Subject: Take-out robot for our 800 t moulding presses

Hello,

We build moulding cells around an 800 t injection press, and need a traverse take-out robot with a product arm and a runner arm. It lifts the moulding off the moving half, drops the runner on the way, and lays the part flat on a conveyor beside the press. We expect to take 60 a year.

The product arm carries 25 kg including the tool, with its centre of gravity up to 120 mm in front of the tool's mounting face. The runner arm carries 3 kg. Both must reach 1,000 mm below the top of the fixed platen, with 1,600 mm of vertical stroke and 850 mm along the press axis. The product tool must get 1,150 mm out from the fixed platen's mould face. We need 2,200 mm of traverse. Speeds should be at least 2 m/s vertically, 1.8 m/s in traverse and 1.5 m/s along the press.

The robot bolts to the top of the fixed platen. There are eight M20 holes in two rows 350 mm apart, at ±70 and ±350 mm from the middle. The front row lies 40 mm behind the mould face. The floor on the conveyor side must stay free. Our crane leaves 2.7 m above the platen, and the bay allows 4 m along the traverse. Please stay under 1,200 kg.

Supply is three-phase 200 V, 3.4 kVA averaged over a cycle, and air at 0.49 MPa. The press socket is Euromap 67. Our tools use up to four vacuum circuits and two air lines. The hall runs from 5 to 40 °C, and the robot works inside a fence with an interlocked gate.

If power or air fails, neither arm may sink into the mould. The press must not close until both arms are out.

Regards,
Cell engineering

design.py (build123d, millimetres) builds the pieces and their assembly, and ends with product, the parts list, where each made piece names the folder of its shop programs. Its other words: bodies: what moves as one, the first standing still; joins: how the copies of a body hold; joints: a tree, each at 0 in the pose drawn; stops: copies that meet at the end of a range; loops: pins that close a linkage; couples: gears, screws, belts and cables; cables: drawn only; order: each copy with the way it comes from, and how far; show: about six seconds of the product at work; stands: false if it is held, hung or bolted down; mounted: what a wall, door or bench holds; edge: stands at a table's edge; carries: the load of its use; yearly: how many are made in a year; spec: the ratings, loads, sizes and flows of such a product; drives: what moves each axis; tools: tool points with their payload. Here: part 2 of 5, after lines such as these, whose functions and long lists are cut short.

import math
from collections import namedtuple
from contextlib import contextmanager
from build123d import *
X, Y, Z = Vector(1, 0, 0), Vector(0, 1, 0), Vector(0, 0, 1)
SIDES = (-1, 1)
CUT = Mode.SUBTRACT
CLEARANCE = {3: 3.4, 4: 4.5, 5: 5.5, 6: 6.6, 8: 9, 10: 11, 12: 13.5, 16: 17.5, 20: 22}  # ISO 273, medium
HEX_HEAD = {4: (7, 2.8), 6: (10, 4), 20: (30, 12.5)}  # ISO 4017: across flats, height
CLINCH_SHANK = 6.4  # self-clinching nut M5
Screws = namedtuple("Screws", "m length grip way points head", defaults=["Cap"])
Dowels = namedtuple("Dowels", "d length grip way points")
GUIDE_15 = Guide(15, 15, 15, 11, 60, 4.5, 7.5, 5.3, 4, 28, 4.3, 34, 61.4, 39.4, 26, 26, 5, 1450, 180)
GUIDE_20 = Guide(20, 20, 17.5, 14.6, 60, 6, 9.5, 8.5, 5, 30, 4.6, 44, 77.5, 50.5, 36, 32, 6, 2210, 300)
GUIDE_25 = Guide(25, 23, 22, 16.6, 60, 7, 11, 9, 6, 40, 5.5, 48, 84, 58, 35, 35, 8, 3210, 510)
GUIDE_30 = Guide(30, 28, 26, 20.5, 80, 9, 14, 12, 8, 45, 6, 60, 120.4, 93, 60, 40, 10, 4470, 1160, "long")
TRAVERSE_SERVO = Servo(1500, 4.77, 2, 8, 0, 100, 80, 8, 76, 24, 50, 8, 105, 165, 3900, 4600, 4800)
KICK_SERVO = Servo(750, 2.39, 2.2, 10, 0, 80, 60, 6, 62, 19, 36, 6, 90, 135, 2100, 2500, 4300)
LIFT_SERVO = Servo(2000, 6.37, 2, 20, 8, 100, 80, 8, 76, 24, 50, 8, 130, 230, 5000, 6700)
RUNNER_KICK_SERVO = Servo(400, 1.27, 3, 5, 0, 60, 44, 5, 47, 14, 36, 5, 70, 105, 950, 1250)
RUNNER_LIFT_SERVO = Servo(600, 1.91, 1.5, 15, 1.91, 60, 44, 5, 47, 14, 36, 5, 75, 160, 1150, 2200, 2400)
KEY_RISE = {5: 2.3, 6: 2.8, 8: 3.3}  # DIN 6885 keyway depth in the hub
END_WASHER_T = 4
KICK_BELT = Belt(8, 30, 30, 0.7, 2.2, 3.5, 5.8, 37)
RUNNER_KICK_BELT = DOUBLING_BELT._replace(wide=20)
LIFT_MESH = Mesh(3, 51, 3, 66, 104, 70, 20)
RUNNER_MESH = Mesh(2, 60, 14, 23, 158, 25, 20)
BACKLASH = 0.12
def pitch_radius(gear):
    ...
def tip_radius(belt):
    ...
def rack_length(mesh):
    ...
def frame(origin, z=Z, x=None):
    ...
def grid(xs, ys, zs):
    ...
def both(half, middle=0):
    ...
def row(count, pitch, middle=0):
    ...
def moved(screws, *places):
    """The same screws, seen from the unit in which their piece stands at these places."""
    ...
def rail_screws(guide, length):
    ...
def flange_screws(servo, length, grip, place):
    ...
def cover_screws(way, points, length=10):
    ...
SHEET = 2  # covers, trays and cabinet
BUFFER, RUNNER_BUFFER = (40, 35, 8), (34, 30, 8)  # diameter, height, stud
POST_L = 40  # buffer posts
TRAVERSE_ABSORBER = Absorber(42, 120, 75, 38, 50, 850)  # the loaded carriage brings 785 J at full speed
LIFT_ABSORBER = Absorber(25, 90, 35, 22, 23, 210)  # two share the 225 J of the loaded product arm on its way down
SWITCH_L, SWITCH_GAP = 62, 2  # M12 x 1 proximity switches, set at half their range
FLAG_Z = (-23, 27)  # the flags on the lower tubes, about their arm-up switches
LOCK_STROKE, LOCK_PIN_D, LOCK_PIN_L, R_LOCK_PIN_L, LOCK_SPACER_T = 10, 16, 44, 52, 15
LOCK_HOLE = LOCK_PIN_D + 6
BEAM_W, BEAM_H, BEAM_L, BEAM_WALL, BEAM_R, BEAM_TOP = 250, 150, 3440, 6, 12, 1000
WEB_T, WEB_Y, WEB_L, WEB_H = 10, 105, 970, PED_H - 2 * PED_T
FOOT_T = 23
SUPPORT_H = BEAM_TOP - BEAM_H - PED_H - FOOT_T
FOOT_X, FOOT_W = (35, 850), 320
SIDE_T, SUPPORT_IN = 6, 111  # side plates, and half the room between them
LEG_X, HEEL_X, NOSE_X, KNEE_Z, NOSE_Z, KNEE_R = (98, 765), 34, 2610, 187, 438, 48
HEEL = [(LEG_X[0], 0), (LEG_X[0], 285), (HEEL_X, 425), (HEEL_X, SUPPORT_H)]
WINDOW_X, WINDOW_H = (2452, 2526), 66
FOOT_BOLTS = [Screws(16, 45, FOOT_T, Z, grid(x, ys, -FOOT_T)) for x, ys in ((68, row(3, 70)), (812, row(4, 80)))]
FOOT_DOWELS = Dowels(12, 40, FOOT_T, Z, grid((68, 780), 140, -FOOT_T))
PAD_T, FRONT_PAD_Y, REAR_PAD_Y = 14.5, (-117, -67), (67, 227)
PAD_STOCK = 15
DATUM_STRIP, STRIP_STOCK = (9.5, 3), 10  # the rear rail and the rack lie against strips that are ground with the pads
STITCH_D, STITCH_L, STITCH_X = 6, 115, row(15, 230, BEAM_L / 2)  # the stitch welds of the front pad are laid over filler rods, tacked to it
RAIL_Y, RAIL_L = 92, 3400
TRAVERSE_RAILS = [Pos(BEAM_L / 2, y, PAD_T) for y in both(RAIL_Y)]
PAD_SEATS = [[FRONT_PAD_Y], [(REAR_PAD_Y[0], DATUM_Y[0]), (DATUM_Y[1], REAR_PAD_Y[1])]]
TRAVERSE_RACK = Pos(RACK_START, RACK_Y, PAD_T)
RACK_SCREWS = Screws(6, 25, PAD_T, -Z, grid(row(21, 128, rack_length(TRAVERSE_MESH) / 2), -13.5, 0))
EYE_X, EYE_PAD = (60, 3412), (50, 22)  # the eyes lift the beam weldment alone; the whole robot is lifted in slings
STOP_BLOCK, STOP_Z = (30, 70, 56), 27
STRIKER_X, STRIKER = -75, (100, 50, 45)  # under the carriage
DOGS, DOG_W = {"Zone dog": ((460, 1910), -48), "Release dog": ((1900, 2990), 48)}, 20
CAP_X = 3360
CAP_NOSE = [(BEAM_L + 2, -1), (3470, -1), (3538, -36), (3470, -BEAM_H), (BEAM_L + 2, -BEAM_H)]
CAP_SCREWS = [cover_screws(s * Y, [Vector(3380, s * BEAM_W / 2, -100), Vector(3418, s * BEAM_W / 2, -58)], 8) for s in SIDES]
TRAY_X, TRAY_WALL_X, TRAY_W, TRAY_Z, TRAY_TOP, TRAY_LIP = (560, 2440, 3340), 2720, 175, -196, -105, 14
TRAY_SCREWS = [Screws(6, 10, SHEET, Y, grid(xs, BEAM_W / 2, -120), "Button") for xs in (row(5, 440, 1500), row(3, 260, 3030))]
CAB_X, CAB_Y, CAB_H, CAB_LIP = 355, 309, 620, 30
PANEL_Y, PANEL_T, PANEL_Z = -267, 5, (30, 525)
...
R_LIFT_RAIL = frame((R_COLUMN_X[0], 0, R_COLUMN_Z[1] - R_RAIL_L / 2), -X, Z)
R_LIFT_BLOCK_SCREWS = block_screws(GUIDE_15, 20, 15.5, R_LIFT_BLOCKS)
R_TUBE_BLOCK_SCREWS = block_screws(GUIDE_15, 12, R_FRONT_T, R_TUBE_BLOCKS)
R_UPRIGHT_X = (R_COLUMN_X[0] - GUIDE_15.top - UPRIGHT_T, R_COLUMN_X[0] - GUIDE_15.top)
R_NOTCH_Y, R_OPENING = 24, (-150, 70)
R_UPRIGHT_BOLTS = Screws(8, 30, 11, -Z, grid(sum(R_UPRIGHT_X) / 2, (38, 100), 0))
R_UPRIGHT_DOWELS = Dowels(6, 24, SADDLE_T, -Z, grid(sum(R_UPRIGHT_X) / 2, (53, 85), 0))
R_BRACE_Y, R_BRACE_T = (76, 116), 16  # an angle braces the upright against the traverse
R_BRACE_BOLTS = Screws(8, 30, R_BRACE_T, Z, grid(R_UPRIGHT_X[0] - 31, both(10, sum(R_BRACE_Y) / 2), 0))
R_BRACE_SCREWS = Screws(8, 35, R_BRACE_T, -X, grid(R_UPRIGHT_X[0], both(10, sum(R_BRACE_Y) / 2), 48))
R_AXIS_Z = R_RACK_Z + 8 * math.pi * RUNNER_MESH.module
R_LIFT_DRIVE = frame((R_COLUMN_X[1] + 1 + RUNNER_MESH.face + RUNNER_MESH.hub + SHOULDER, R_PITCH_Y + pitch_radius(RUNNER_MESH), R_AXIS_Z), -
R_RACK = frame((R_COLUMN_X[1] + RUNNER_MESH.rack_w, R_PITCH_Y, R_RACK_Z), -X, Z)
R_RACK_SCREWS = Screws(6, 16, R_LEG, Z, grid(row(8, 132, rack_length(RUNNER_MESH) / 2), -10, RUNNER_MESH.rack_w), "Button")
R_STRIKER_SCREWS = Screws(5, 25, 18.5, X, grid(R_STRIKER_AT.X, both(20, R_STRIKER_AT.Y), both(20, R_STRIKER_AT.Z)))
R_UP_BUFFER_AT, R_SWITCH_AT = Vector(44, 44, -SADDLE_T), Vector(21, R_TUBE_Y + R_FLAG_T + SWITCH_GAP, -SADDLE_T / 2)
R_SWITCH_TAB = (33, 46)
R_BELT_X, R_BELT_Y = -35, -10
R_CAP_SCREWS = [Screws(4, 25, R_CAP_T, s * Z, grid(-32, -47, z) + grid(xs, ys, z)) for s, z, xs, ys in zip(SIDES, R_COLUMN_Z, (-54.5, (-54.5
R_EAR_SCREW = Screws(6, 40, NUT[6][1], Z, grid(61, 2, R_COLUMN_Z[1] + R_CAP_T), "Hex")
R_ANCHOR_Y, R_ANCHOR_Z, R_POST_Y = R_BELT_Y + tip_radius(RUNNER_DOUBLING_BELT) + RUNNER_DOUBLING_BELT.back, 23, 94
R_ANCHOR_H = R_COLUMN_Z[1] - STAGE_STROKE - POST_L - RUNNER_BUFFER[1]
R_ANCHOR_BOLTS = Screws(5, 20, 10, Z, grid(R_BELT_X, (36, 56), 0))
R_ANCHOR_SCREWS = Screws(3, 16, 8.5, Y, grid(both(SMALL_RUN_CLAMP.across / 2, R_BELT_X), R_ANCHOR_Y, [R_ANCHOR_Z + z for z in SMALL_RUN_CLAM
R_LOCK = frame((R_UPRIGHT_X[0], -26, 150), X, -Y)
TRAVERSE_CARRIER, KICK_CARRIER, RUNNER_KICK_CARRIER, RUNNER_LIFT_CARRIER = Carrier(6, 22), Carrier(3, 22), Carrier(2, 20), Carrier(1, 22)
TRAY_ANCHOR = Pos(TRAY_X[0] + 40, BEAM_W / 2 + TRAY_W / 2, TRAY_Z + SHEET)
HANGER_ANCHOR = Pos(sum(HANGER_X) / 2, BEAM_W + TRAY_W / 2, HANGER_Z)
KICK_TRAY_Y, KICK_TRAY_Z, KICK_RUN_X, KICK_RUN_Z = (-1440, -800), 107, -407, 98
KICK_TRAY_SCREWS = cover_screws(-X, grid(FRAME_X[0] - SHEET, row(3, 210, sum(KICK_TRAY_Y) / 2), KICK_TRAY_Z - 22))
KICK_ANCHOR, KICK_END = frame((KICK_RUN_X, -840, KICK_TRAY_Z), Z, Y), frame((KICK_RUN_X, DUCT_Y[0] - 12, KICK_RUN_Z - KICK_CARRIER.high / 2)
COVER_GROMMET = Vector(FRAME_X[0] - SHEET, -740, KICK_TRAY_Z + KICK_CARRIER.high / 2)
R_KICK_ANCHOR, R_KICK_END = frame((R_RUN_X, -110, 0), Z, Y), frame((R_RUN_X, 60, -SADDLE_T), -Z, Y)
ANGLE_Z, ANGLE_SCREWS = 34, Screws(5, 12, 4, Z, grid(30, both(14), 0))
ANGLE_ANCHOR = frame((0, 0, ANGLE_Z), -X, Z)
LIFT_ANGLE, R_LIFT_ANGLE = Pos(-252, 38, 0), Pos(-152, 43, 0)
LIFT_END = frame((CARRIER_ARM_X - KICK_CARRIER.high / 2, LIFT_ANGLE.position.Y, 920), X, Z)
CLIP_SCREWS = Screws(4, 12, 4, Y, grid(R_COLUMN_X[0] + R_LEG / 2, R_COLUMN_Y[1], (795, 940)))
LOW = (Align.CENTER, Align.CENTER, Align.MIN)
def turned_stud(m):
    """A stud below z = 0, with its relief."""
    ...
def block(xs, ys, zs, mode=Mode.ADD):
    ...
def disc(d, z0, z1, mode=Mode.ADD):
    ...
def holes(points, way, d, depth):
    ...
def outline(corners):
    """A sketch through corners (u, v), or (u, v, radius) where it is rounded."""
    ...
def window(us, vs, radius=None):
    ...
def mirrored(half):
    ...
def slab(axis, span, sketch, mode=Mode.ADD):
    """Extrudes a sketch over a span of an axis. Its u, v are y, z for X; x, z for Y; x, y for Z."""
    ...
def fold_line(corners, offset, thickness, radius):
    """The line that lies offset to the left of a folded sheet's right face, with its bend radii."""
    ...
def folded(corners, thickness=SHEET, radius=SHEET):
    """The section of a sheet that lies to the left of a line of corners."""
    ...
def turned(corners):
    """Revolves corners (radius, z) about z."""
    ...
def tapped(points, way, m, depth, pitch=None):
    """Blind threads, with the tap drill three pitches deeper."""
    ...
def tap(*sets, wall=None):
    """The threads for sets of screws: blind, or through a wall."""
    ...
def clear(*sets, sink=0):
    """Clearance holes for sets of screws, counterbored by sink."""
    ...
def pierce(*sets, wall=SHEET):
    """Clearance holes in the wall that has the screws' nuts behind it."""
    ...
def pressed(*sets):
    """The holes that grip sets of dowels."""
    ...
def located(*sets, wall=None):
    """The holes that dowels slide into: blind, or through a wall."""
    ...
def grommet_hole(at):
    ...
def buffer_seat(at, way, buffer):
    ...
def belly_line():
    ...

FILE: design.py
def make_support_foot():
    with BuildPart() as plate:
        block(FOOT_X, both(FOOT_W / 2), (-FOOT_T, 0))
        clear(*FOOT_BOLTS)
        pressed(FOOT_DOWELS)
        slab(Z, (-FOOT_T, 0), window((150, 720), both(65), 30), CUT)
    return plate.part


def make_support_side(xs):
    with BuildPart() as side:
        slab(Y, both(SIDE_T / 2), outline(fold_line(belly_line(), 0, SIDE_T, KNEE_R) + fold_line(HEEL[::-1], 0, SIDE_T, 10)))
        slab(Y, both(SIDE_T / 2), window(WINDOW_X, both(WINDOW_H, SUPPORT_H), 16), CUT)
        block(xs, both(SIDE_T), (0, SUPPORT_H), Mode.INTERSECT)
    return side.part


def make_support_belly():
    with BuildPart() as belly:
        root, knee, nose, _ = belly_line()
        end = Vector(*nose) + (Vector(*knee) - Vector(*nose)).normalized() * 50
        slab(Y, both(SUPPORT_IN), folded([root, knee, (end.X, end.Y)], SIDE_T, KNEE_R))
    return belly.part


def make_support_back():
    with BuildPart() as back:
        slab(Y, both(SUPPORT_IN), folded(HEEL[::-1], SIDE_T, 10))
    return back.part


def make_foot_gusset():
    with BuildPart() as gusset:
        slab(Y, both(WEB_T / 2), outline([(0, 0), (70, 0), (70, 10), (10, 95), (0, 95)]))
    return gusset.part


def make_beam():
    with BuildPart() as beam:
        slab(X, (0, BEAM_L), window(both(BEAM_W / 2), (-BEAM_H, 0), BEAM_R))
        slab(X, (0, BEAM_L), window(both(BEAM_W / 2 - BEAM_WALL), (BEAM_WALL - BEAM_H, -BEAM_WALL), BEAM_R - BEAM_WALL), CUT)
        tap(*CAP_SCREWS, *TRAY_SCREWS, wall=BEAM_WALL)
    return beam.part


def make_beam_end():
    with BuildPart() as plate:
        slab(X, (-SIDE_T, 0), window(both(BEAM_W / 2), (-BEAM_H, 0), BEAM_R))
    return plate.part


def make_rail_pad(rear):
    with BuildPart() as pad:
        block((0, BEAM_L), REAR_PAD_Y if rear else FRONT_PAD_Y, (0, PAD_STOCK))
        for ys in PAD_SEATS[rear]:
            block((0, BEAM_L), ys, (PAD_T, PAD_STOCK), CUT)
        tap(moved(rail_screws(GUIDE_30, RAIL_L), TRAVERSE_RAILS[rear]), wall=PAD_T)
        if rear:
            clear(moved(RACK_SCREWS, TRAVERSE_RACK))
    return pad.part


def make_datum_strip():
    with BuildPart() as strip:
        block(both(RAIL_L / 2), (0, DATUM_STRIP[1]), (-DATUM_STRIP[0], 0))
    return strip.part


def make_filler_rod():
    with BuildPart() as rod:
        disc(STITCH_D, *both(STITCH_L / 2))
    return rod.part


def make_dog(piece):
    xs, y = DOGS[piece]
    with BuildPart() as dog:
        block(xs, both(DOG_W / 2, y), (0, DOG_W))
    return dog.part


def make_eye_pad():
    with BuildPart() as pad:
        block(both(EYE_PAD[0] / 2), both(EYE_PAD[0] / 2), (0, EYE_PAD[1]))
        disc(12, 0, EYE_PAD[1], CUT)
    return pad.part


def make_stop_block():
    with BuildPart() as stop:
        block((-STOP_BLOCK[0], 0), both(STOP_BLOCK[1] / 2), (0, STOP_BLOCK[2]))
        holes([(0, 0, STOP_Z)], -X, TRAVERSE_ABSORBER.m + 0.5, STOP_BLOCK[0])
    return stop.part


def make_cap_cheek():
    with BuildPart() as cheek:
        slab(Y, (0, SHEET), outline([(CAP_X, -BEAM_H), *fold_line(CAP_NOSE[::-1], 0, SHEET, 16)[1:-1], (CAP_X, CAP_NOSE[0][1])]))
        clear(moved(CAP_SCREWS[1], Pos(0, -BEAM_W / 2, 0)))
    return cheek.part


def make_cap_nose():
    with BuildPart() as nose:
        slab(Y, both(BEAM_W / 2), folded(CAP_NOSE[::-1], radius=16))
    return nose.part


def make_tray(outer):
    with BuildPart() as tray:
        front, back = BEAM_W / 2, BEAM_W / 2 + TRAY_W
        slab(X, TRAY_X[outer : outer + 2], folded([(front, TRAY_TOP), (front, TRAY_Z), (back, TRAY_Z), (back, TRAY_Z + TRAY_LIP)]))
        if outer:
            block((TRAY_X[1], TRAY_WALL_X), (front, back), (TRAY_Z + TRAY_LIP, 0), CUT)
        else:
            pierce(moved(anchor_screws(TRAVERSE_CARRIER), TRAY_ANCHOR))
        clear(TRAY_SCREWS[outer])
    return tray.part


# ==== Racks, pinions and belt fittings


def make_rack(mesh, screws):
    """Along x from the middle of a gap, its pitch line on y = 0."""
    m, lean = mesh.module, math.tan(math.radians(20))
    half = math.pi * m / 4 + BACKLASH / 2
    gap = outline(mirrored([(half - 1.25 * m * lean, -1.25 * m), (half + m * lean, m)]))
    with BuildPart() as rack:
        with BuildSketch():
            add(window((0, rack_length(mesh)), (m - mesh.rack_h, m)))
            with Locations([(k * math.pi * m, 0) for k in range(mesh.rack_teeth + 1)]):
                add(gap, mode=CUT)
        extrude(amount=mesh.rack_w, dir=Z)
        tap(screws)
    return rack.part


def make_rack_bed():
    """About the lift rack's origin. It is shorter than the rack, so that only the rack meets the column's head."""
    back = LIFT_MESH.module - LIFT_MESH.rack_h
    with BuildPart() as bed:
        block(both(RACK_BED_L / 2, rack_length(LIFT_MESH) / 2), (back - RACK_BED_H, back), both(RACK_BED_W / 2, LIFT_MESH.rack_w / 2))
        clear(LIFT_RACK_SCREWS)
    return bed.part


def make_pinion(mesh, servo):
    """A 20 degree involute pinion; z = 0 bears on the shaft's shoulder, and the keyway is to DIN 6885."""
    r, seat = pitch_radius(mesh), servo.shaft_l + 1
    base, root, tip = r * math.cos(math.radians(20)), r - 1.25 * mesh.module, r + mesh.module

    def flank(radius, tooth, side):
        involute = lambda angle: math.tan(angle) - angle
        half = (math.pi * mesh.module / 2 - BACKLASH) / (2 * r) + involute(math.radians(20)) - involute(math.acos(min(base / radius, 1)))
        angle = 2 * math.pi * tooth / mesh.teeth + side * half
        return (radius * math.cos(angle), radius * math.sin(angle))

    radii = [max(base, root) + (tip - max(base, root)) * share for share in (0, 0.12, 0.35, 0.65, 1)]
    with BuildPart() as pinion:
        with BuildSketch(Plane.XY.offset(mesh.hub)):
            with BuildLine():
                for tooth in range(mesh.teeth):
                    for side in SIDES:
                        Spline([flank(radius, tooth, side) for radius in radii])
                        if root < base:
                            Line(flank(root, tooth, side), flank(base, tooth, side))
                    RadiusArc(flank(tip, tooth, -1), flank(tip, tooth, 1), -tip)
                    RadiusArc(flank(root, tooth, 1), flank(root, tooth + 1, -1), -root)
            make_face()
        extrude(amount=mesh.face, dir=Z)
        disc(servo.shaft + 20, 0, seat)
        disc(servo.shaft + 12, seat, seat + mesh.face, CUT)
        disc(servo.shaft, 0, seat, CUT)
        chamfer(pinion.edges().filter_by(GeomType.CIRCLE).group_by(Axis.Z)[0], 0.5)
        block((0, servo.shaft / 2 + KEY_RISE[servo.key]), both(servo.key / 2), (0, seat), CUT)
    return pinion.part


def make_end_washer(servo):
    return make_sleeve(servo.shaft + 10, CLEARANCE[servo.m], END_WASHER_T)


def make_sleeve(outside, bore, length):
    with BuildPart() as sleeve:
        disc(outside, 0, length)
        disc(bore, 0, length, CUT)
    return sleeve.part


def mount_rows(servo):
    """One row of bolts stands in a mount's plate, and one at the end of its foot."""
    return (16 - servo.frame / 2, MOUNT_T - 9)


def mount_bolts(servo, height):
    return Screws(8, 25, 11, -Y, grid(both(MOUNT_BOLT_X[servo.frame]), -height, mount_rows(servo)))


def mount_dowels(servo, height, plate=SADDLE_T):
    return Dowels(6, 24, plate, -Y, [Vector(s * (MOUNT_BOLT_X[servo.frame] - 14), -height, z) for s, z in zip(SIDES, mount_rows(servo))])


def mount_screws(servo, place=Location()):
    return flange_screws(servo, 25, MOUNT_T - servo.m - 0.5, place)


def make_motor_mount(servo, height):
    """An angle whose foot reaches back under the gearhead. Its sole lies height under the gearhead's axis; the bore takes the gearhead's pilot."""
    with BuildPart() as mount:
        half = servo.frame / 2 + 1
        slab(Z, (0, MOUNT_T), outline(mirrored([(half, -height), (half, half, 6)])))
        block(both(half), (-height, min(MOUNT_FOOT_H - height, -half - 1)), (mount_rows(servo)[0] - 8, 0))
        disc(servo.pilot, 0, MOUNT_T, CUT)
        clear(mount_screws(servo), sink=MOUNT_T)
        tap(mount_bolts(servo, height))
        located(mount_dowels(servo, height))
    return mount.part


def make_fork(fork):
    """Carries an idler on the x axis; its base lies toward +z."""
    with BuildPart() as part:
        out, top = fork.gap / 2 + fork.arm, fork.reach + fork.base
        slab(Y, both(fork.deep / 2), outline([(-out, top), (-out, -fork.deep / 2), *mirrored([(-fork.gap / 2, -fork.deep / 2), (-fork.gap / 2, fork.reach, fork.deep / 8 + 1.2)]), (out, -fork.deep / 2), (out, top)]))
        holes(grid(both(fork.apart / 2), 0, top), -Z, fork.m, fork.base + 3)
        holes([(-out, 0, 0)], X, fork.axle - 0.02, 2 * out)
    return part.part


def belt_grooves(belt, clamp):
    """Rims on both sides of the belt take the screws' force, so that they clamp metal on metal. A half groove at each end takes the tooth that lies there."""
    for side in SIDES:
        block((side * (belt.wide / 2 + 0.5), side * clamp.wide / 2), both(clamp.long / 2), (-belt.back, 0))
    with Locations(grid(0, row(round(clamp.long / belt.pitch) + 1, belt.pitch), 0)):
        Box(2 * clamp.wide, belt.groove, 2 * belt.deep, mode=CUT)


def clamp_holes(clamp, threaded, depth):
    holes(grid(both(clamp.across / 2), clamp.along, 0), Z, clamp.m if threaded else CLEARANCE[clamp.m], depth)


def make_belt_plate(belt, clamp, threaded=True):
    """Its grooves, on z = 0, take the teeth of a belt that runs along y."""
    with BuildPart() as plate:
        Box(clamp.wide, clamp.long, clamp.plate, align=LOW)
        belt_grooves(belt, clamp)
        clamp_holes(clamp, threaded, clamp.plate)
    return plate.part


def shoe_height(belt):
    return SADDLE_Z - SADDLE_T - BELT_Z - tip_radius(belt) - belt.back


def shoe_clamp_screws(belt):
    grip = shoe_height(belt) + belt.back
    return Screws(END_CLAMP.m, 5 * round((grip + END_CLAMP.plate) / 5), grip, Z, grid(both(END_CLAMP.across / 2), END_CLAMP.along, -grip))


def make_belt_shoe(belt):
    """Hangs under a saddle and bears on the back of its kick belt."""
    with BuildPart() as shoe:
        block(both(END_CLAMP.wide / 2), both(END_CLAMP.long / 2), (-shoe_height(belt), 0))
        tap(SHOE_SCREWS)
        clear(shoe_clamp_screws(belt))
    return shoe.part


def make_buffer_post():
    with BuildPart() as post:
        turned([*turned_stud(BUFFER[2]), (9.5, 0), (10, 0.5), (10, POST_L - 0.5), (9.5, POST_L), (0, POST_L)])
        buffer_seat((0, 0, POST_L), Z, BUFFER)
        holes([(-10, 0, POST_L / 4)], X, 6.5, 20)  # for a tommy bar
    return post.part


def make_lock_pin(length):
    with BuildPart() as pin:
        r = LOCK_PIN_D / 2
        turned([*turned_stud(SMALL_CYLINDER.rod_m), (r - 0.5, 0), (r, 0.5), (r, length - 1), (r - 1, length), (0, length)])
    return pin.part


def make_lock_spacer():
    """Sets a lock's cylinder back, so that the pin bears in its bore and the piston rod takes no bending."""
    with BuildPart() as spacer:
        slab(Z, (-LOCK_SPACER_T, 0), window(both(SMALL_CYLINDER.side / 2), both(SMALL_CYLINDER.side / 2), 3.5))
        disc(LOCK_PIN_D + 1, -LOCK_SPACER_T, 0, CUT)
        clear(LOCK_SCREWS)
    return spacer.part


# ==== Cabinet


def device_screws(device, length=8):
    return Screws(4, length, DEVICE_FOOT, Z, grid(0, both(device.high / 2 + 8), 0))


def panel_places(device):
    return [frame((x, PANEL_Y, z), Y, -X) for x, z in device.places]


def deck_places(device):
    return [frame((x, y, 0), Z, Y) for x, y in device.places]


def standoff_points():
    return [BOARD_AT + Vector(p.X, 0, p.Y) for p in BOARD_HOLES]


def make_cabinet_shell():
    with BuildPart() as shell:
        slab(Z, (SHEET, CAB_H - SHEET), folded(mirrored([(CAB_LIP - CAB_X, CAB_Y), (-CAB_X, CAB_Y), (-CAB_X, -CAB_Y)])))
        slab(Y, both(SHEET, -CAB_Y), window(both(ENTRY[0] / 2, ENTRY_AT.X), both(ENTRY[1] / 2, ENTRY_AT.Z), 4), CUT)
        slab(X, both(SHEET, -CAB_X), window(both(25, SOCKET_AT.Y), both(46, SOCKET_AT.Z), 3), CUT)
        for z in row(9, 11, FAN_AT.Z):
            slab(X, both(SHEET, -CAB_X), window(both(45, FAN_AT.Y), both(3, z), 2), CUT)
        holes([STOP_AT], X, 22.3, SHEET)
        holes([GLAND_AT, PENDANT_AT], X, 25.3, SHEET)
        holes([MAIN_SWITCH_AT], X, 12.5, SHEET)
        for screws in (DOOR_SCREWS, FRONT_SCREWS):
            holes(screws.points, -screws.way, CLINCH_SHANK, SHEET)
        clear(MAIN_SWITCH_SCREWS)
        pierce(ENTRY_SCREWS, FAN_SCREWS, SOCKET_SCREWS)
    return shell.part


def make_cabinet_end(floor):
    with BuildPart() as plate:
        slab(Z, (0, SHEET), window(both(CAB_X), both(CAB_Y), 2 * SHEET))
        if floor:
            clear(CABINET_SCREWS)
    return plate.part


def make_cabinet_door():
    with BuildPart() as door:
        slab(Y, (CAB_Y, CAB_Y + SHEET), window(both(CAB_X - 5), (4, CAB_H - 4), 5))
        for z in row(8, 14, 140):
            slab(Y, (CAB_Y, CAB_Y + SHEET), window((100, 280), both(3, z), 2), CUT)
        clear(DOOR_SCREWS)  # their seats are left bare, which earths the door
    return door.part


def make_mounting_panel():
    with BuildPart() as panel:
        block(both(CAB_X - SHEET), (PANEL_Y - PANEL_T, PANEL_Y), PANEL_Z)
        tap(*(moved(device_screws(d), *panel_places(d)) for d in DEVICES.values()), EARTH_SCREW, wall=PANEL_T)
        holes(standoff_points(), -Y, 3, PANEL_T)
    return panel.part


def make_interlock_board():
    with BuildPart() as board:
        Box(*BOARD, align=LOW)
        holes(BOARD_HOLES, Z, 3.2, BOARD[2])
    return board.part


# ==== Carriage and kick frame


def make_carriage_plate():
    with BuildPart() as plate:
        block(DECK_X, DECK_Y, (-DECK_T, 0))
        slab(Z, (-DECK_T, 0), window(both(ENTRY[0] / 2, DECK_ENTRY.position.X), both(25, DECK_ENTRY.position.Y), 12), CUT)
        holes([TRAVERSE_DRIVE.position], -Z, TRAVERSE_SERVO.pilot, DECK_T)
        holes([(at.X, at.Y, 0) for at in ZONE_SWITCHES], -Z, 12, DECK_T)  # M12 x 1
        clear(DECK_SCREWS, STRIKER_SCREWS, *KICK_BOLTS, flange_screws(TRAVERSE_SERVO, 30, 16, TRAVERSE_DRIVE), sink=DECK_T)
        clear(moved(mount_bolts(KICK_SERVO, BELT_Z), KICK_DRIVE), moved(mount_bolts(RUNNER_KICK_SERVO, BELT_Z), RUNNER_KICK_DRIVE), sink=DECK_T)
        pressed(STRIKER_DOWELS, *KICK_DOWELS, moved(mount_dowels(KICK_SERVO, BELT_Z, DECK_T), KICK_DRIVE), moved(mount_dowels(RUNNER_KICK_SERVO, BELT_Z, DECK_T), RUNNER_KICK_DRIVE))
        tap(*WALL_SCREWS, HANGER_SCREWS, DECK_ENTRY_SCREWS, *(moved(device_screws(d, 12), *deck_places(d)) for d in DECK_DEVICES.values()))
    return plate.part


def make_traverse_striker():
    with BuildPart() as striker:
        block(both(STRIKER[0] / 2, STRIKER_X), both(STRIKER[1] / 2, BEAM_W / 2), (-DECK_T - STRIKER[2], -DECK_T))
        tap(STRIKER_SCREWS)
        located(STRIKER_DOWELS)
    return striker.part


def make_carrier_hanger():
    with BuildPart() as hanger:
        tip, web, heel = HANGER_Y
        slab(X, HANGER_X, folded([(heel, -DECK_T), (web, -DECK_T), (web, HANGER_Z), (tip, HANGER_Z)], HANGER_T, HANGER_T))
        clear(HANGER_SCREWS)
        tap(moved(anchor_screws(TRAVERSE_CARRIER), HANGER_ANCHOR), wall=HANGER_T)
    return hanger.part


def make_kick_beam(right):
    x = both(KICK_X)[right]
    with BuildPart() as beam:
        slab(Y, KICK_Y, window(both(KICK_W / 2, x), (0, KICK_H), 1))
        block(both(DATUM_RIB / 2, x - (GUIDE_25.wide + DATUM_RIB) / 2), KICK_Y, (KICK_H, KICK_H + DATUM_RIB))
        for zs in ((KICK_SOLE, (KICK_H - KICK_WALL) / 2), ((KICK_H + KICK_WALL) / 2, KICK_H - KICK_ROOF)):
            slab(Y, KICK_Y, window(both(KICK_W / 2 - KICK_WALL, x), zs, 6), CUT)
        tap(moved(rail_screws(GUIDE_25, KICK_RAIL_L), KICK_RAILS[right]), wall=KICK_ROOF)
        tap(KICK_BOLTS[right], SOLE_SCREWS[right], wall=KICK_SOLE)
        tap(END_SCREWS[right])
        located(KICK_DOWELS[right], wall=KICK_SOLE)
        if right:
            tap(CORNER_SCREWS[1])
        else:
            tap(REAR_STOP_SCREWS, wall=KICK_ROOF)
    return beam.part


def jack_screws(fork, length, grip):
    """Through a plate whose inner face is z = 0, into a fork's base."""
    return Screws(fork.m, length, grip, Z, grid(both(fork.apart / 2), 0, 0), "Hex")


def kick_jack_screws(x):
    return moved(jack_screws(FORK, 55, END_T), frame((x, KICK_Y[0], BELT_Z), -Y))


def make_end_member():
    with BuildPart() as member:
        block(FRAME_X, (KICK_Y[0] - END_T, KICK_Y[0]), (0, END_H))
        clear(*END_SCREWS, sink=END_T)
        clear(*(kick_jack_screws(x) for x in both(BELT_X)))
        tap(NOSE_SCREWS, CORNER_SCREWS[0])
        tapped([NOSE_EYE_AT], -Z, 10, 20)
        holes(KICK_BUFFERS, -Y, BUFFER[2], END_T)
    return member.part


def make_rear_stop():
    face, height = RUNNER_Y + R_SADDLE_Y[1] + SHEET + BUFFER[1], SADDLE_Z - SADDLE_T / 2
    with BuildPart() as stop:
        foot = KICK_H + REAR_STOP_SCREWS.grip
        slab(X, both(GUIDE_25.wide / 2, -KICK_X), outline([(face, KICK_H), (face + 80, KICK_H), (face + 80, foot), (face + 20, foot, 7), (face + 20, height + 16), (face, height + 16)]))
        clear(REAR_STOP_SCREWS)
        holes([(-KICK_X, face, height)], Y, BUFFER[2], 20)
    return stop.part

def make_carriage_wall(right):
    x = (FRAME_X[0], DECK_X[1])[right]
    with BuildPart() as wall:
        slab(X, (x, x + WALL_T), outline([(-46, 0), (DECK_Y[0], -DECK_T), (DECK_Y[1], -DECK_T), (DECK_Y[1], WALL_H), (72, WALL_H)]))
        clear(WALL_SCREWS[right])
        tap(HOUSING_SCREWS[right], wall=WALL_T)
        if right:
            tap(REGULATOR_SCREWS, wall=WALL_T)
            holes([REGULATOR_AT], -X, 36, WALL_T)  # both air hoses
    return wall.part


def make_side_cover(right):
    """The left one reaches under its beam as the trough of the cables and of the runner's kick carrier."""
    side, x = SIDES[right], FRAME_X[right] + SIDES[right] * SHEET
    top, front, back = END_H + SHEET, KICK_Y[0] + 6, COVER_END[1][0]
    line = [(side * (KICK_X - 20), -SHEET), (x, -SHEET), (x, top), (x - side * 11, top + 16)]
    with BuildPart() as cover:
        slab(Y, (front, back), folded(line[::side]))
        slab(X, (x, x - side * SHEET), outline([(front, 4), (NOSE[0][0] - 1, 4), (*NOSE[1], 6), (NOSE[2][0] - 5, top - 3), (front, top - 3)]))
        slab(X, both(400), outline([(COVER_END[0][0], -10), (back, -10), COVER_END[1], (COVER_END[0][0], 4)]), CUT)
        clear(SOLE_SCREWS[right], CORNER_SCREWS[right])
        if not right:
            pierce(KICK_TRAY_SCREWS, moved(anchor_screws(RUNNER_KICK_CARRIER), R_KICK_ANCHOR))
            grommet_hole(COVER_GROMMET)
    return cover.part


def make_kick_tray():
    with BuildPart() as tray:
        wall, lip = FRAME_X[0] - SHEET, KICK_RUN_X - anchor_half(KICK_CARRIER) - 4
        slab(Y, KICK_TRAY_Y, folded([(wall, KICK_TRAY_Z - 34), (wall, KICK_TRAY_Z), (lip, KICK_TRAY_Z), (lip, KICK_TRAY_Z + TRAY_LIP)]))
        clear(KICK_TRAY_SCREWS)
        pierce(moved(anchor_screws(KICK_CARRIER), KICK_ANCHOR))
    return tray.part


def make_nose_cover():
    with BuildPart() as cover:
        slab(X, (FRAME_X[0] + 0.5, FRAME_X[1] - 0.5), folded(NOSE[::-1], radius=4))
        clear(NOSE_SCREWS)
        holes([NOSE_EYE_AT], Z, CLEARANCE[10], SHEET)
    return cover.part


def housing_line(foot):
    left, right = FRAME_X[0] - SHEET, FRAME_X[1] + SHEET
    return [(right, foot), (right, HOUSING_EAVE), (right - HOUSING_SLOPE, HOUSING_TOP), (left + HOUSING_SLOPE, HOUSING_TOP), (left, HOUSING_EAVE), (left, foot)]


def make_housing():
    with BuildPart() as housing:
        slab(Y, HOUSING_Y, folded(housing_line(WALL_H - 20), radius=HOUSING_R))
        for side, x in zip(SIDES, FRAME_X):
            block((x, x + side * SHEET), (APRON_Y, HOUSING_Y[0]), (WALL_H - 5, END_H))
        clear(*HOUSING_SCREWS)
    return housing.part


def make_housing_end(rear):
    with BuildPart() as end:
        slab(Y, (0, SHEET), outline(fold_line(housing_line(1 if rear else END_H), SHEET, SHEET, HOUSING_R)))
        if rear:
            for spot in grid(row(3, 140, sum(FRAME_X) / 2), 0, row(6, 16, 210)):  # vents
                slab(Y, (0, SHEET), window(both(55, spot.X), both(3, spot.Z), 2), CUT)
    return end.part


# ==== Saddles and their covers


def skirt_screws(ys):
    """The cover screws in a saddle's front, back, left and right edges."""
    z = -SADDLE_T / 2
    ends = [cover_screws(s * Y, grid((-255, -215, 90, 173), y, z)) for s, y in zip(SIDES, ys)]
    return ends + [cover_screws(s * X, grid(x, (ys[0] + 46, ys[1] - 48), z)) for s, x in zip(SIDES, SADDLE_X)]


def cover_face():
    right = SADDLE_X[1] + SHEET
    return outline([(right, COVER_FOOT), (right, COVER_EAVE, 10), (COVER_RIDGE_X, COVER_TOP, 30), *fold_line([(HOOD_END, COVER_TOP), *COVER_HOOD[::-1]], 0, SHEET, HOOD_R)[1:]])


def make_cover_panel(keep=None, guard=False):
    """Front or back of a saddle's cover; the runner's front is two panels, one on each side of its column."""
    with BuildPart() as panel:
        slab(Y, (0, SHEET), cover_face())
        clear(skirt_screws((0, 0))[1])
        if guard:
            clear(moved(PINION_GUARD_SCREWS, Pos(0, SHEET - SADDLE_Y[0], 0)))
        if keep:
            holes([(-KICK_X, 0, -SADDLE_T / 2)], Y, CLEARANCE[BUFFER[2]], SHEET)
            block(keep, (0, SHEET), (COVER_FOOT, COVER_TOP), Mode.INTERSECT)
    return panel.part


def make_pinion_guard():
    """Roofs the lift pinion, from the front panel to the upright"""
    top = LIFT_AXIS_Z + pitch_radius(LIFT_MESH) + 8
    with BuildPart() as guard:
        slab(X, (-95, 55), folded([(UPRIGHT_Y[0] - 2, top), (-215, top), (SADDLE_Y[0], 150), (SADDLE_Y[0], 125)]))
        pierce(PINION_GUARD_SCREWS)
    return guard.part


def make_cover_hood(ys, slot, duct=False):
    with BuildPart() as hood:
        slab(Y, ys, folded([(HOOD_END, COVER_TOP), *COVER_HOOD[::-1]], radius=HOOD_R))
        slab(X, (HOOD_X, HOOD_END), window(slot, (70, 2 * COVER_TOP), 8), CUT)  # the lift carrier sinks into this
        clear(skirt_screws(ys)[2])
        if duct:
            slab(X, both(SHEET, HOOD_X), window((DUCT_Y[0] - 1, DUCT_Y[1] + 1), (2 * COVER_FOOT, KICK_RUN_Z + 14), 6), CUT)  # open below: the hood lifts off the lines
    return hood.part


def make_cover_side(ys, servo, drive):
    with BuildPart() as side:
        xs, half = (SADDLE_X[1], SADDLE_X[1] + SHEET), servo.frame / 2 + 4
        block(xs, ys, (COVER_FOOT, COVER_EAVE - 4))
        block(xs, both(half, drive.position.Y), both(half, drive.position.Z), CUT)
        clear(skirt_screws(ys)[3])
    return side.part


def make_carrier_duct():
    (left, right), (front, back), toe = DUCT_X, DUCT_Y, DUCT_SCREWS.points[-1].X + 12
    with BuildPart() as duct:
        slab(Y, DUCT_Y, outline([(left, 0), (right, 0), (right, DUCT_H), (left, DUCT_H, 45)]))
        slab(Y, (front + 3, back - 3), outline([(left + 3, 3), (right, 3), (right, DUCT_H - 3), (left + 3, DUCT_H - 3, 42)]), CUT)
        block(both(34, KICK_RUN_X), (front, front + 3), both(KICK_CARRIER.high / 2, KICK_RUN_Z), CUT)
        block(DUCT_X, (front - 24, front), (KICK_END.position.Z - LEDGE_T, KICK_END.position.Z))
        block((left, toe), (front, front + 58), (0, DUCT_SCREWS.grip))
        slab(Y, (front, front + LEDGE_T), outline([(right - 40, 0), (toe, 0), (toe, DUCT_SCREWS.grip), (right, 80), (right - 40, 80)]))
        clear(DUCT_SCREWS)
        pierce(moved(anchor_screws(KICK_CARRIER), KICK_END), wall=LEDGE_T)
    return duct.part


def make_product_saddle():
    with BuildPart() as plate:
        block(SADDLE_X, SADDLE_Y, (-SADDLE_T, 0))
        wide, narrow, front, bay, anchor = TONGUE_X + 3, 86, UPRIGHT_Y[0] - 6, CARRIER_ARM_Y + 4, RUN_CLAMP.wide / 2 + 2
        back = [(narrow, COLUMN_BACK + 4, 7), (anchor, COLUMN_BACK + 4), (anchor, ANCHOR_Y + 5, 7), (-anchor, ANCHOR_Y + 5), (-anchor, bay, 7), (-wide - 3, bay, 7), (-wide - 3, COLUMN_BOX, 7), (-wide, COLUMN_BOX - 6)]
        slab(Z, (-SADDLE_T, 0), outline([(-wide, front, 7), (wide, front, 7), (wide, COLUMN_BOX + 6, 7), (narrow, COLUMN_BOX + 6), *back]), CUT)
        clear(SADDLE_SCREWS, *BRACE_BOLTS, BELT_ANCHOR_BOLTS, moved(SHOE_SCREWS, Pos(KICK_CLAMP_AT)), moved(mount_bolts(LIFT_SERVO, LIFT_AXIS_Z), LIFT_DRIVE), sink=SADDLE_T)
        clear(moved(shoe_clamp_screws(KICK_BELT), Pos(KICK_CLAMP_AT)), sink=SADDLE_T)
        tap(*skirt_screws(SADDLE_Y), moved(ANGLE_SCREWS, LIFT_ANGLE), DUCT_SCREWS, SWITCH_BRACKET_SCREWS)
        pressed(moved(mount_dowels(LIFT_SERVO, LIFT_AXIS_Z), LIFT_DRIVE))
    return plate.part


def make_upright():
    with BuildPart() as plate:
        slab(Y, UPRIGHT_Y, outline(mirrored([(LIFT_BUFFER_X + BUFFER[0] / 2, TONGUE_Z), (TONGUE_X, -45), (TONGUE_X, 7, 6.5), (UPRIGHT_X, 7), (UPRIGHT_X, UPRIGHT_H, 8)])))
        slab(Y, UPRIGHT_Y, window(both(LIFT_MESH.face / 2 + 5), both(68, LIFT_AXIS_Z), 7), CUT)
        clear(LIFT_BLOCK_SCREWS, *BRACE_SCREWS, sink=UPRIGHT_T)
        for at in LIFT_BUFFERS:
            buffer_seat(at, -Z, BUFFER)
    return plate.part


def lock_seat(place):
    tap(moved(LOCK_SCREWS, place))
    holes([place.position], Plane(place).z_dir, LOCK_PIN_D + 0.1, UPRIGHT_T)


def make_brace(right):
    with BuildPart() as brace:
        front, back = UPRIGHT_Y[1], BRACE_END[right]
        slab(X, both(UPRIGHT_T / 2, SIDES[right] * (UPRIGHT_X - UPRIGHT_T / 2)), outline([(front, 0), (back, 0), (back, UPRIGHT_H, 20), (front, UPRIGHT_H)]))
        tap(BRACE_SCREWS[right], BRACE_BOLTS[right])
        if right:
            lock_seat(LOCK)
    return brace.part


def make_belt_anchor():
    """Holds the rear run of the doubling belt to the saddle, and the two shock absorbers that the column's cap meets."""
    with BuildPart() as anchor:
        back, relief = SADDLE_Y[1] - 1, ANCHOR_Y + 2
        slab(X, both(RUN_CLAMP.wide / 2), outline([(ANCHOR_Y, 0), (back, 0), (back, ANCHOR_H), (relief, ANCHOR_H), (ANCHOR_Y, RUN_CLAMP.long + 2)]))
        block((RUN_CLAMP.wide / 2, WING_X), (relief, back), (ANCHOR_H - WING_H, ANCHOR_H))
        clear(ANCHOR_SCREWS, sink=20)
        tap(BELT_ANCHOR_BOLTS)
        stem, wing = grid(LIFT_ABSORBER_X, LIFT_ABSORBER_AT.Y, ANCHOR_H)
        tapped([stem], -Z, LIFT_ABSORBER.m, 56, 1.5)
        holes([wing], -Z, LIFT_ABSORBER.m, WING_H)
    return anchor.part


def make_switch_bracket():
    """Holds the arm-up switch behind the lower tube."""
    x, _, z = LIFT_SWITCH_AT
    with BuildPart() as bracket:
        thick = SWITCH_BRACKET_SCREWS.grip
        slab(X, both(10, x), folded([(SWITCH_PLATE_Y, z + 12), (SWITCH_PLATE_Y, 0), (SADDLE_Y[1] - 2, 0)], thick, thick))
        holes([(x, SWITCH_PLATE_Y, z)], Y, 12.2, thick)
        clear(SWITCH_BRACKET_SCREWS)
    return bracket.part


def make_carrier_angle(carrier):
    """Stands on a saddle and holds the fixed end of a lift carrier on its face x = 0."""
    with BuildPart() as angle:
        slab(Y, both(anchor_half(carrier)), folded([(0, ANGLE_Z + 14), (0, 0), (45, 0)], ANGLE_SCREWS.grip, ANGLE_SCREWS.grip))
        clear(ANGLE_SCREWS)
        tap(moved(anchor_screws(carrier), ANGLE_ANCHOR), wall=ANGLE_SCREWS.grip)
    return angle.part


def runner_end_screws():
    """Through the moving end of the runner's kick carrier and two spacers."""
    screws = anchor_screws(RUNNER_KICK_CARRIER, 25)
    return screws._replace(grip=screws.grip + WALL_T)


def make_runner_saddle():
    with BuildPart() as plate:
        (left, right), (front, back), notch = SADDLE_X, R_SADDLE_Y, R_NOTCH_Y
        clip = [(-114, front), (-114, notch, 7), (R_UPRIGHT_X[1], notch), (R_UPRIGHT_X[1], 80, 7), (-48, 80, 7), (-48, 28)]
        bay = [*clip, (-14, 28), (-14, 116, 7), (35, 116, 7), (35, R_SWITCH_TAB[1], 7), (10, R_SWITCH_TAB[1]), (10, R_SWITCH_TAB[0]), (64, R_SWITCH_TAB[0], 7), (64, front)]
        slab(Z, (-SADDLE_T, 0), outline([(left, front), *bay, (right, front), (right, back), (left, back)]))
        slab(Z, (-SADDLE_T, 0), window(*R_WINDOW, 10), CUT)
        clear(R_SADDLE_SCREWS, moved(SHOE_SCREWS, Pos(R_KICK_CLAMP_AT)), moved(mount_bolts(RUNNER_LIFT_SERVO, R_AXIS_Z), R_LIFT_DRIVE), sink=SADDLE_T)
        clear(moved(shoe_clamp_screws(RUNNER_KICK_BELT), Pos(R_KICK_CLAMP_AT)), R_UPRIGHT_BOLTS, sink=SADDLE_T)
        pressed(R_UPRIGHT_DOWELS, moved(mount_dowels(RUNNER_LIFT_SERVO, R_AXIS_Z), R_LIFT_DRIVE))
        tap(*skirt_screws(R_SADDLE_Y), moved(ANGLE_SCREWS, R_LIFT_ANGLE), moved(runner_end_screws(), R_KICK_END))
        tap(R_BRACE_BOLTS, R_ANCHOR_BOLTS, wall=SADDLE_T)
        holes([R_UP_BUFFER_AT], Z, RUNNER_BUFFER[2], SADDLE_T)
        holes([R_SWITCH_AT], Y, 12, SWITCH_L)  # M12 x 1
        buffer_seat((-KICK_X, front, -SADDLE_T / 2), -Y, BUFFER)
    return plate.part


def make_runner_upright():
    with BuildPart() as plate:
        slab(X, R_UPRIGHT_X, outline([(-22, -50), (R_NOTCH_Y - 2, -50), (R_NOTCH_Y - 2, 0), (120, 0), (120, 62), (R_NOTCH_Y - 2, 185), (-46, 185, 6), (-46, 80), (-22, 50, 10)]))
        holes([(R_UPRIGHT_X[0], R_NOTCH_Y + 1, -3)], X, 9, UPRIGHT_T)  # corner relief
        clear(R_LIFT_BLOCK_SCREWS, sink=UPRIGHT_T)
        tap(R_UPRIGHT_BOLTS)
        tap(R_BRACE_SCREWS, wall=UPRIGHT_T)
        located(R_UPRIGHT_DOWELS)
        lock_seat(R_LOCK)
    return plate.part


def make_runner_brace():
    with BuildPart() as brace:
        face = R_UPRIGHT_X[0]
        slab(Y, R_BRACE_Y, outline([(face - 40, 0), (face, 0), (face, 60), (face - R_BRACE_T, 60), (face - R_BRACE_T, R_BRACE_T, 7), (face - 40, R_BRACE_T)]))
        clear(R_BRACE_BOLTS, R_BRACE_SCREWS)
    return brace.part


def make_runner_anchor():
    with BuildPart() as anchor:
        nose, foot, top = R_ANCHOR_Y + R_ANCHOR_SCREWS.grip, R_ANCHOR_BOLTS.grip, R_ANCHOR_Z + SMALL_RUN_CLAMP.long / 2
        slab(X, both(SMALL_RUN_CLAMP.wide / 2, R_BELT_X), outline([(R_ANCHOR_Y, 0), (R_POST_Y + 12, 0), (R_POST_Y + 12, foot), (nose, foot), (nose, top), (R_ANCHOR_Y, top)]))
        block(both(7, R_BELT_X), both(12, R_POST_Y), (foot, R_ANCHOR_H))
        clear(R_ANCHOR_SCREWS, R_ANCHOR_BOLTS)
        holes([(R_BELT_X, R_POST_Y, 0)], Z, BUFFER[2], R_ANCHOR_H)
    return anchor.part


# ==== Product arm


def make_product_column():
    out, leg = COLUMN_W / 2, LEG_IN + COLUMN_LEG
    with BuildPart() as column:
        half = [(out, COLUMN_FACE, 1), (out, COLUMN_BOX, 2), (leg, COLUMN_BOX, 1), (leg, COLUMN_BACK, 2), (LEG_IN, COLUMN_BACK, 2), (LEG_IN, COLUMN_FACE + COLUMN_WEB, 6)]
        slab(Z, COLUMN_Z, outline(mirrored(half)))
        for side in SIDES:
            slab(Z, COLUMN_Z, window(sorted((side * (leg - 2.5), side * (out - COLUMN_WALL))), (COLUMN_FACE + COLUMN_SEAT, COLUMN_BOX - COLUMN_WALL), 2), CUT)
        for side, pad in zip(SIDES, LEG_PADS):
            block((pad, side * LEG_IN), both(GUIDE_20.block_w / 2), COLUMN_Z)
            block(both(DATUM_RIB / 2, side * (LIFT_RAIL_X - (GUIDE_25.wide + DATUM_RIB) / 2)), (COLUMN_FACE - DATUM_RIB, COLUMN_FACE), COLUMN_Z)
            block((side * (out - STRAP_T), side * out), (COLUMN_FACE, COLUMN_BOX), (HEAD_Z, COLUMN_Z[1]), CUT)
        slab(X, (out - COLUMN_WALL, out), window(*SIDE_WINDOW, 5), CUT)
        tap(moved(rail_screws(GUIDE_25, LIFT_RAIL_L), *LIFT_RAILS), wall=COLUMN_SEAT)
        tap(HEAD_SCREWS, LIFT_STRIKER_SCREWS, wall=COLUMN_WEB)
        pierce(HEAD_BOLT, wall=COLUMN_WEB)
        tap(*CAP_PLATE_SCREWS, *STRAP_SCREWS)
        clear(*TUBE_BLOCK_SCREWS, moved(LIFT_RACK_SCREWS, LIFT_RACK))
        holes([(out, LOCK.position.Y, LOCK.position.Z)], -X, LOCK_HOLE, COLUMN_WALL)  # takes the drop lock's pin
    return column.part


def make_column_head():
    """Takes the thrust of the rack, whose end lies between its legs."""
    out, inside = LIFT_RAIL_X - GUIDE_25.block_w / 2 - 1, LIFT_MESH.rack_w / 2 + 0.5
    with BuildPart() as head:
        half = [(inside - 14, LIFT_RACK_TOP), (inside - 14, LIFT_RACK_TOP + 7, 6.5), (inside, LIFT_RACK_TOP + 7, 6.5), (inside, HEAD_Z), (out, HEAD_Z), (out, COLUMN_Z[1] + CAP_T[1], 8)]
        slab(Y, (COLUMN_FACE - HEAD_T, COLUMN_FACE), outline(mirrored(half)))
        clear(HEAD_BOLT, HEAD_SCREWS, sink=HEAD_T)
    return head.part


def make_cap_strap():
    with BuildPart() as strap:
        slab(X, (0, STRAP_T), window((COLUMN_FACE, COLUMN_BOX), (HEAD_Z + 0.5, COLUMN_Z[1] + CAP_T[1]), 2))
        clear(moved(STRAP_SCREWS[1], Pos(STRAP_T - COLUMN_W / 2, 0, 0)))
    return strap.part


def make_block_shim():
    with BuildPart() as shim:
        slab(Z, (0, SHIM_T), window(both(GUIDE_20.steel / 2), both(GUIDE_20.block_w / 2), 2))
        holes(grid(both(GUIDE_20.along / 2), both(GUIDE_20.across / 2), 0), Z, CLEARANCE[GUIDE_20.m], SHIM_T)
    return shim.part


def doubling_jack_screws(top):
    return moved(jack_screws(FORK, 40 if top else 20, CAP_T[top]), frame((0, DOUBLING_Y, COLUMN_Z[top]), SIDES[top] * Z))


def make_column_cap():
    with BuildPart() as cap:
        out = COLUMN_W / 2 - STRAP_T
        half = [(out, COLUMN_FACE + 1), (out, COLUMN_BACK, 8), (WING_X, LIFT_ABSORBER_AT.Y + 14, 8)]
        slab(Z, (COLUMN_Z[1], COLUMN_Z[1] + CAP_T[1]), outline(mirrored(half)))
        clear(CAP_PLATE_SCREWS[1], doubling_jack_screws(True))
        tap(*STRAP_SCREWS)
    return cap.part


def make_column_foot():
    with BuildPart() as foot:
        slab(Z, (COLUMN_Z[0] - CAP_T[0], COLUMN_Z[0]), window(both(LEG_IN + 14), (TUBE_W / 2 + FLAG_T + 2, COLUMN_BACK + 2), 3))
        clear(CAP_PLATE_SCREWS[0], doubling_jack_screws(False))
    return foot.part


def make_lift_striker():
    """Its shelf meets the buffers under the upright, and its heel bears on the column between the rails."""
    (narrow, wide), front, top = LIFT_STRIKER_W, LIFT_BUFFER_Y - BUFFER[0] / 2, LIFT_STRIKER_Z
    with BuildPart() as striker:
        slab(Z, (top - LIFT_STRIKER_H, top), outline(mirrored([(narrow / 2, COLUMN_FACE), (wide / 2, front, 8)])))
        block(both(wide / 2), (front, COLUMN_FACE - LIFT_STRIKER_HEEL), (top - LIFT_STRIKER_H, top - LIFT_STRIKER_SHELF), CUT)
        clear(LIFT_STRIKER_SCREWS, sink=COLUMN_FACE - front)
    return striker.part


def make_product_tube():
    with BuildPart() as tube:
        wall, seat, port = TUBE_W / 2 - TUBE_WALL, TUBE_W / 2 - TUBE_SEAT, PORT - 7
        slab(Z, TUBE_Z, window(both(TUBE_W / 2), both(TUBE_W / 2), 3))
        slab(Z, TUBE_Z, outline(mirrored([(port - 8, -wall, 3), (seat, 4 - port, 3), (seat, port - 4, 3), (port - 8, wall, 3)])), CUT)
        for x in both((TUBE_W + DATUM_RIB) / 2):
            block(both(DATUM_RIB / 2, x), both(DATUM_RIB / 2, (GUIDE_20.wide + DATUM_RIB) / 2), TUBE_Z)
        holes([LINE_HOLE + Vector(-TUBE_W, 0, TUBE_Z[0])], X, 25, 2 * TUBE_W)
        tap(*(moved(rail_screws(GUIDE_20, TUBE_RAIL_L), place) for place in TUBE_RAILS), wall=TUBE_SEAT)
        tap(TUBE_CLAMP_SCREWS, wall=16)
        tap(moved(WRIST_BOLTS, Pos(0, 0, TUBE_Z[0])), CARRIER_ARM_SCREWS, FLAG_SCREWS)
    return tube.part


def make_tube_flag():
    """The arm-up switch sees this only while the lower tube itself is up, so a parted belt withdraws the press's permit."""
    with BuildPart() as flag:
        block(FLAG_X, (TUBE_W / 2, TUBE_W / 2 + FLAG_T), [LIFT_SWITCH_AT.Z + z for z in FLAG_Z])
        clear(FLAG_SCREWS, sink=FLAG_T)
    return flag.part


def make_carrier_arm():
    """Reaches from the lower tube's back round the column's leg, and holds the moving end of the lift carrier."""
    with BuildPart() as arm:
        inner, outer, root, top = 3 - LEG_IN, -LEG_IN - COLUMN_LEG - 6, TUBE_W / 2 + 9, CARRIER_ARM_Z
        slab(X, (-36, -19), folded([(root, top), (TUBE_W / 2, top), (TUBE_W / 2, top - 42)], CARRIER_ARM_T, CARRIER_ARM_T))
        (face, y, z), half = LIFT_END.position, anchor_half(KICK_CARRIER)
        slab(Y, both(half, y), folded([(face + 9, top), (face, top), (face, z + 14)], CARRIER_ARM_T, CARRIER_ARM_T))
        hook = [(-31, CARRIER_ARM_Y, 6), (face + CARRIER_ARM_T, CARRIER_ARM_Y, 6), (face + CARRIER_ARM_T, y - half), (outer, y - half, 3), (outer, COLUMN_BACK + 2, 2), (inner, COLUMN_BACK + 2, 2)]
        slab(Z, (top - CARRIER_ARM_T, top), outline([(inner, root, 3), (-19, root), (-19, 60, 3), (-31, 72, 3), *hook]))
        holes(TIE_HOLES, -Z, 4.2, CARRIER_ARM_T)
        clear(CARRIER_ARM_SCREWS)
        tap(moved(anchor_screws(KICK_CARRIER), LIFT_END), wall=CARRIER_ARM_T)
    return arm.part


# ==== Wrist


def make_wrist_head():
    with BuildPart() as head:
        block(both(WRIST_IN), both(WRIST_Y), (-WRIST_HEAD_T, 0))
        disc(36, -WRIST_HEAD_T, 0, CUT)
        clear(WRIST_BOLTS, sink=WRIST_HEAD_T)
        tap(*HEAD_SIDE_SCREWS, FACE_SCREWS[0])
    return head.part


def make_cylinder_seat():
    with BuildPart() as seat:
        block(both(WRIST_IN), both(WRIST_Y), SEAT_Z)
        disc(36, *SEAT_Z, CUT)
        clear(WRIST_CYLINDER_SCREWS)
        tap(*SEAT_SIDE_SCREWS, FACE_SCREWS[1])
    return seat.part


def wrist_stops(side):
    """Screws whose heads stop the tool plate, upright and flipped; they are set square, and locked by nuts."""
    x, out = side * (WRIST_IN + CHEEK_T / 2), TOOL_BACK - CHEEK_NOSE - HEX_HEAD[6][1]
    return [Screws(6, 16, out, way, [PIVOT + X * x + way * CHEEK_NOSE + along * WRIST_STOP], "Hex") for way, along in ((-Y, Z), (-Z, Y))]

def make_wrist_cheek(right):
    side, back = SIDES[right], CHEEK_NOSE
    nose, chin, heel = PIVOT.Y - back, PIVOT.Z - back, WRIST_Y - 13
    with BuildPart() as cheek:
        corners = [(-WRIST_Y, 0), (-WRIST_Y, -FACE_H - 6, 7), (nose, PIVOT.Z + WRIST_STOP + 7), (nose, chin, back), (heel, chin, 4.5), (heel, HEEL_Z), (WRIST_Y, HEEL_Z), (WRIST_Y, 0)]
        slab(X, (side * WRIST_IN, side * WRIST_OUT), outline(corners))
        holes([PIVOT + X * side * WRIST_IN], side * X, BEARING_D - 0.02, BEARING_W)  # N7
        holes([PIVOT + X * side * WRIST_IN], side * X, BEARING_D - 3, CHEEK_T)
        clear(HEAD_SIDE_SCREWS[right], SEAT_SIDE_SCREWS[right], ROD_GUIDE_SCREWS[right], sink=CHEEK_T)
        holes([CHEEK_HOLE] if right else WRIST_PORTS, side * X, 9 if right else 17, WRIST_OUT)
        tap(HEEL_SCREWS, PLUG_BOX_SCREWS, PLUG_BOX_FRONT_SCREW, *wrist_stops(side))
    return cheek.part


def make_rod_guide():
    (low, high), half = ROD_GUIDE_Z, SLIPPER / 2
    with BuildPart() as guide:
        slab(X, (-ROD_GUIDE_T, 0), outline([(-22, low), (-half, low), (-half, high - 12, 4.5), (half, high - 12, 4.5), (half, low), (28, low), (28, high, 4), (-22, high, 4)]))
        tap(moved(ROD_GUIDE_SCREWS[1], Pos(-WRIST_IN, 0, 0)), wall=ROD_GUIDE_T)
    return guide.part


def make_slipper():
    with BuildPart() as slipper:
        length = SLIPPER_X[1] - SLIPPER_X[0]
        slab(Z, (0, length), window(both(SLIPPER / 2 - 0.05), both(SLIPPER / 2 - 0.05), 2))
        disc(LINK_PIN - 0.02, 0, length, CUT)
    return slipper.part


def make_wrist_face():
    with BuildPart() as plate:
        slab(Y, (-WRIST_Y - FACE_T, -WRIST_Y), window(both(WRIST_OUT), (-FACE_H, 0), 2))
        clear(*FACE_SCREWS, PLUG_BOX_FRONT_SCREW)
    return plate.part


def make_heel_bar():
    with BuildPart() as bar:
        slab(Z, (HEEL_Z - HEEL_T, HEEL_Z), window(both(WRIST_OUT + 3), (WRIST_Y - 15, WRIST_Y + 20), 2))
        clear(HEEL_SCREWS, sink=HEEL_T)
    return bar.part


def make_crank():
    """About the pivot; the tool plate is screwed to its front edge."""
    pin = CRANK_PIN - PIVOT
    with BuildPart() as crank:
        slab(X, both(CRANK_T / 2), outline([(-TOOL_BACK, 32), (-TOOL_BACK, -32), (pin.Y - 6, pin.Z - 13, 10), (pin.Y + 13, pin.Z - 12, 10), (20, 18, 16)]))
        holes([(-CRANK_T / 2, 0, 0)], X, PIVOT_D, CRANK_T)  # H7
        holes([pin - X * CRANK_T / 2], X, LINK_PIN - 0.02, CRANK_T)
        tap(TOOL_SCREWS)
    return crank.part


def make_pivot_shaft():
    with BuildPart() as shaft:
        r, end = PIVOT_D / 2, WRIST_IN + BEARING_W - 0.5
        half = [(0, end), (r - 0.5, end), (r, end - 0.5), (r, CRANK_IN), (r + 2.5, CRANK_IN)]
        turned(half + [(radius, -z) for radius, z in reversed(half)])
        for side in SIDES:
            tapped([(0, 0, side * end)], -side * Z, 6, 14)
    return shaft.part


def make_wrist_link():
    with BuildPart() as link:
        with BuildSketch():
            SlotCenterPoint((LINK_L / 2, 0), (LINK_L, 0), 22)
        extrude(amount=LINK_T / 2, both=True)
        holes(grid((0, LINK_L), 0, -LINK_T / 2), Z, LINK_PIN + 2, LINK_T)  # H7, for wrapped bushes
    return link.part


def make_tool_plate():
    with BuildPart() as plate:
        wide, thick, high = TOOL_PLATE
        slab(Y, (-TOOL_BACK - thick, -TOOL_BACK), window(both(wide / 2), both(high / 2), 3))
        clear(moved(TOOL_SCREWS, *(Pos(x, 0, 0) for x in both(CRANK_IN + CRANK_T / 2))), sink=thick)
        holes(grid(both(35), -TOOL_BACK, (-8, 46)), -Y, 8, thick)  # M8 and M6 for the mould's own tool
        holes(grid(both(58), -TOOL_BACK, (-36, -20, 20, 36)) + grid(both(42), -TOOL_BACK, (-22, 20)), -Y, 6, thick)
    return plate.part


def make_plug_box():
    with BuildPart() as box:
        front, back = -WRIST_Y - FACE_T - SHEET, WRIST_Y + SHEET
        slab(Z, (-PLUG_BOX_H, 0), folded([(WRIST_IN, front), (PLUG_BOX_X, front), (PLUG_BOX_X, back), (WRIST_IN - 3, back)]))
        slab(Y, (front, front + SHEET), outline([(WRIST_IN, -25), (WRIST_IN, -PLUG_BOX_H), (WRIST_IN + 28, -PLUG_BOX_H)]), CUT)
        slab(X, both(SHEET, PLUG_BOX_X), window(both(11, PLUG_AT.Y), both(17, PLUG_AT.Z), 1), CUT)
        clear(PLUG_BOX_SCREWS, PLUG_BOX_FRONT_SCREW)
        pierce(PLUG_SCREWS)
    return box.part


# ==== Runner arm and gripper


def make_runner_column():
    (left, right), (front, back) = R_COLUMN_X, R_COLUMN_Y
    with BuildPart() as column:
        inside = [(right - R_LEG, back, 1), (right - R_LEG, front + R_FRONT_T, 2), (left + R_LEG, front + R_FRONT_T, 2), (left + R_LEG, back, 1)]
        slab(Z, R_COLUMN_Z, outline([(left, front, 3), (right, front, 3), (right, back, 1), *inside, (left, back, 1)]))
        tap(moved(rail_screws(GUIDE_15, R_RAIL_L), R_LIFT_RAIL), R_STRIKER_SCREWS, wall=R_LEG)
        tap(*R_CAP_SCREWS, CLIP_SCREWS)
        clear(R_TUBE_BLOCK_SCREWS, moved(R_RACK_SCREWS, R_RACK))
        holes([(left, R_LOCK.position.Y, R_LOCK.position.Z)], X, LOCK_HOLE, R_LEG)  # takes the drop lock's pin
    return column.part


def runner_jack_screws(top):
    return moved(jack_screws(SMALL_FORK, 30 if top else 20, R_CAP_T), frame((R_BELT_X, R_BELT_Y, R_COLUMN_Z[top]), SIDES[top] * Z))


def make_runner_cap():
    """Its ear takes the thrust of the rack, and its tail meets the buffer."""
    (left, right), (front, back) = R_COLUMN_X, R_COLUMN_Y
    with BuildPart() as cap:
        ear = right + RUNNER_MESH.rack_w + 12
        tail = [(right - 2, back, 4), (right - 2, back + 20, 8), (R_BELT_X + 15, R_POST_Y + 17, 8), (left - 3, R_POST_Y + 17, 8)]
        slab(Z, (R_COLUMN_Z[1], R_COLUMN_Z[1] + R_CAP_T), outline([(left - 3, front - 3, 3), (right + 3, front - 3, 3), (right + 3, -12, 4), (ear, -12, 3), (ear, back, 3), *tail]))
        clear(R_CAP_SCREWS[1], runner_jack_screws(True))
        tap(R_EAR_SCREW, wall=R_CAP_T)
    return cap.part
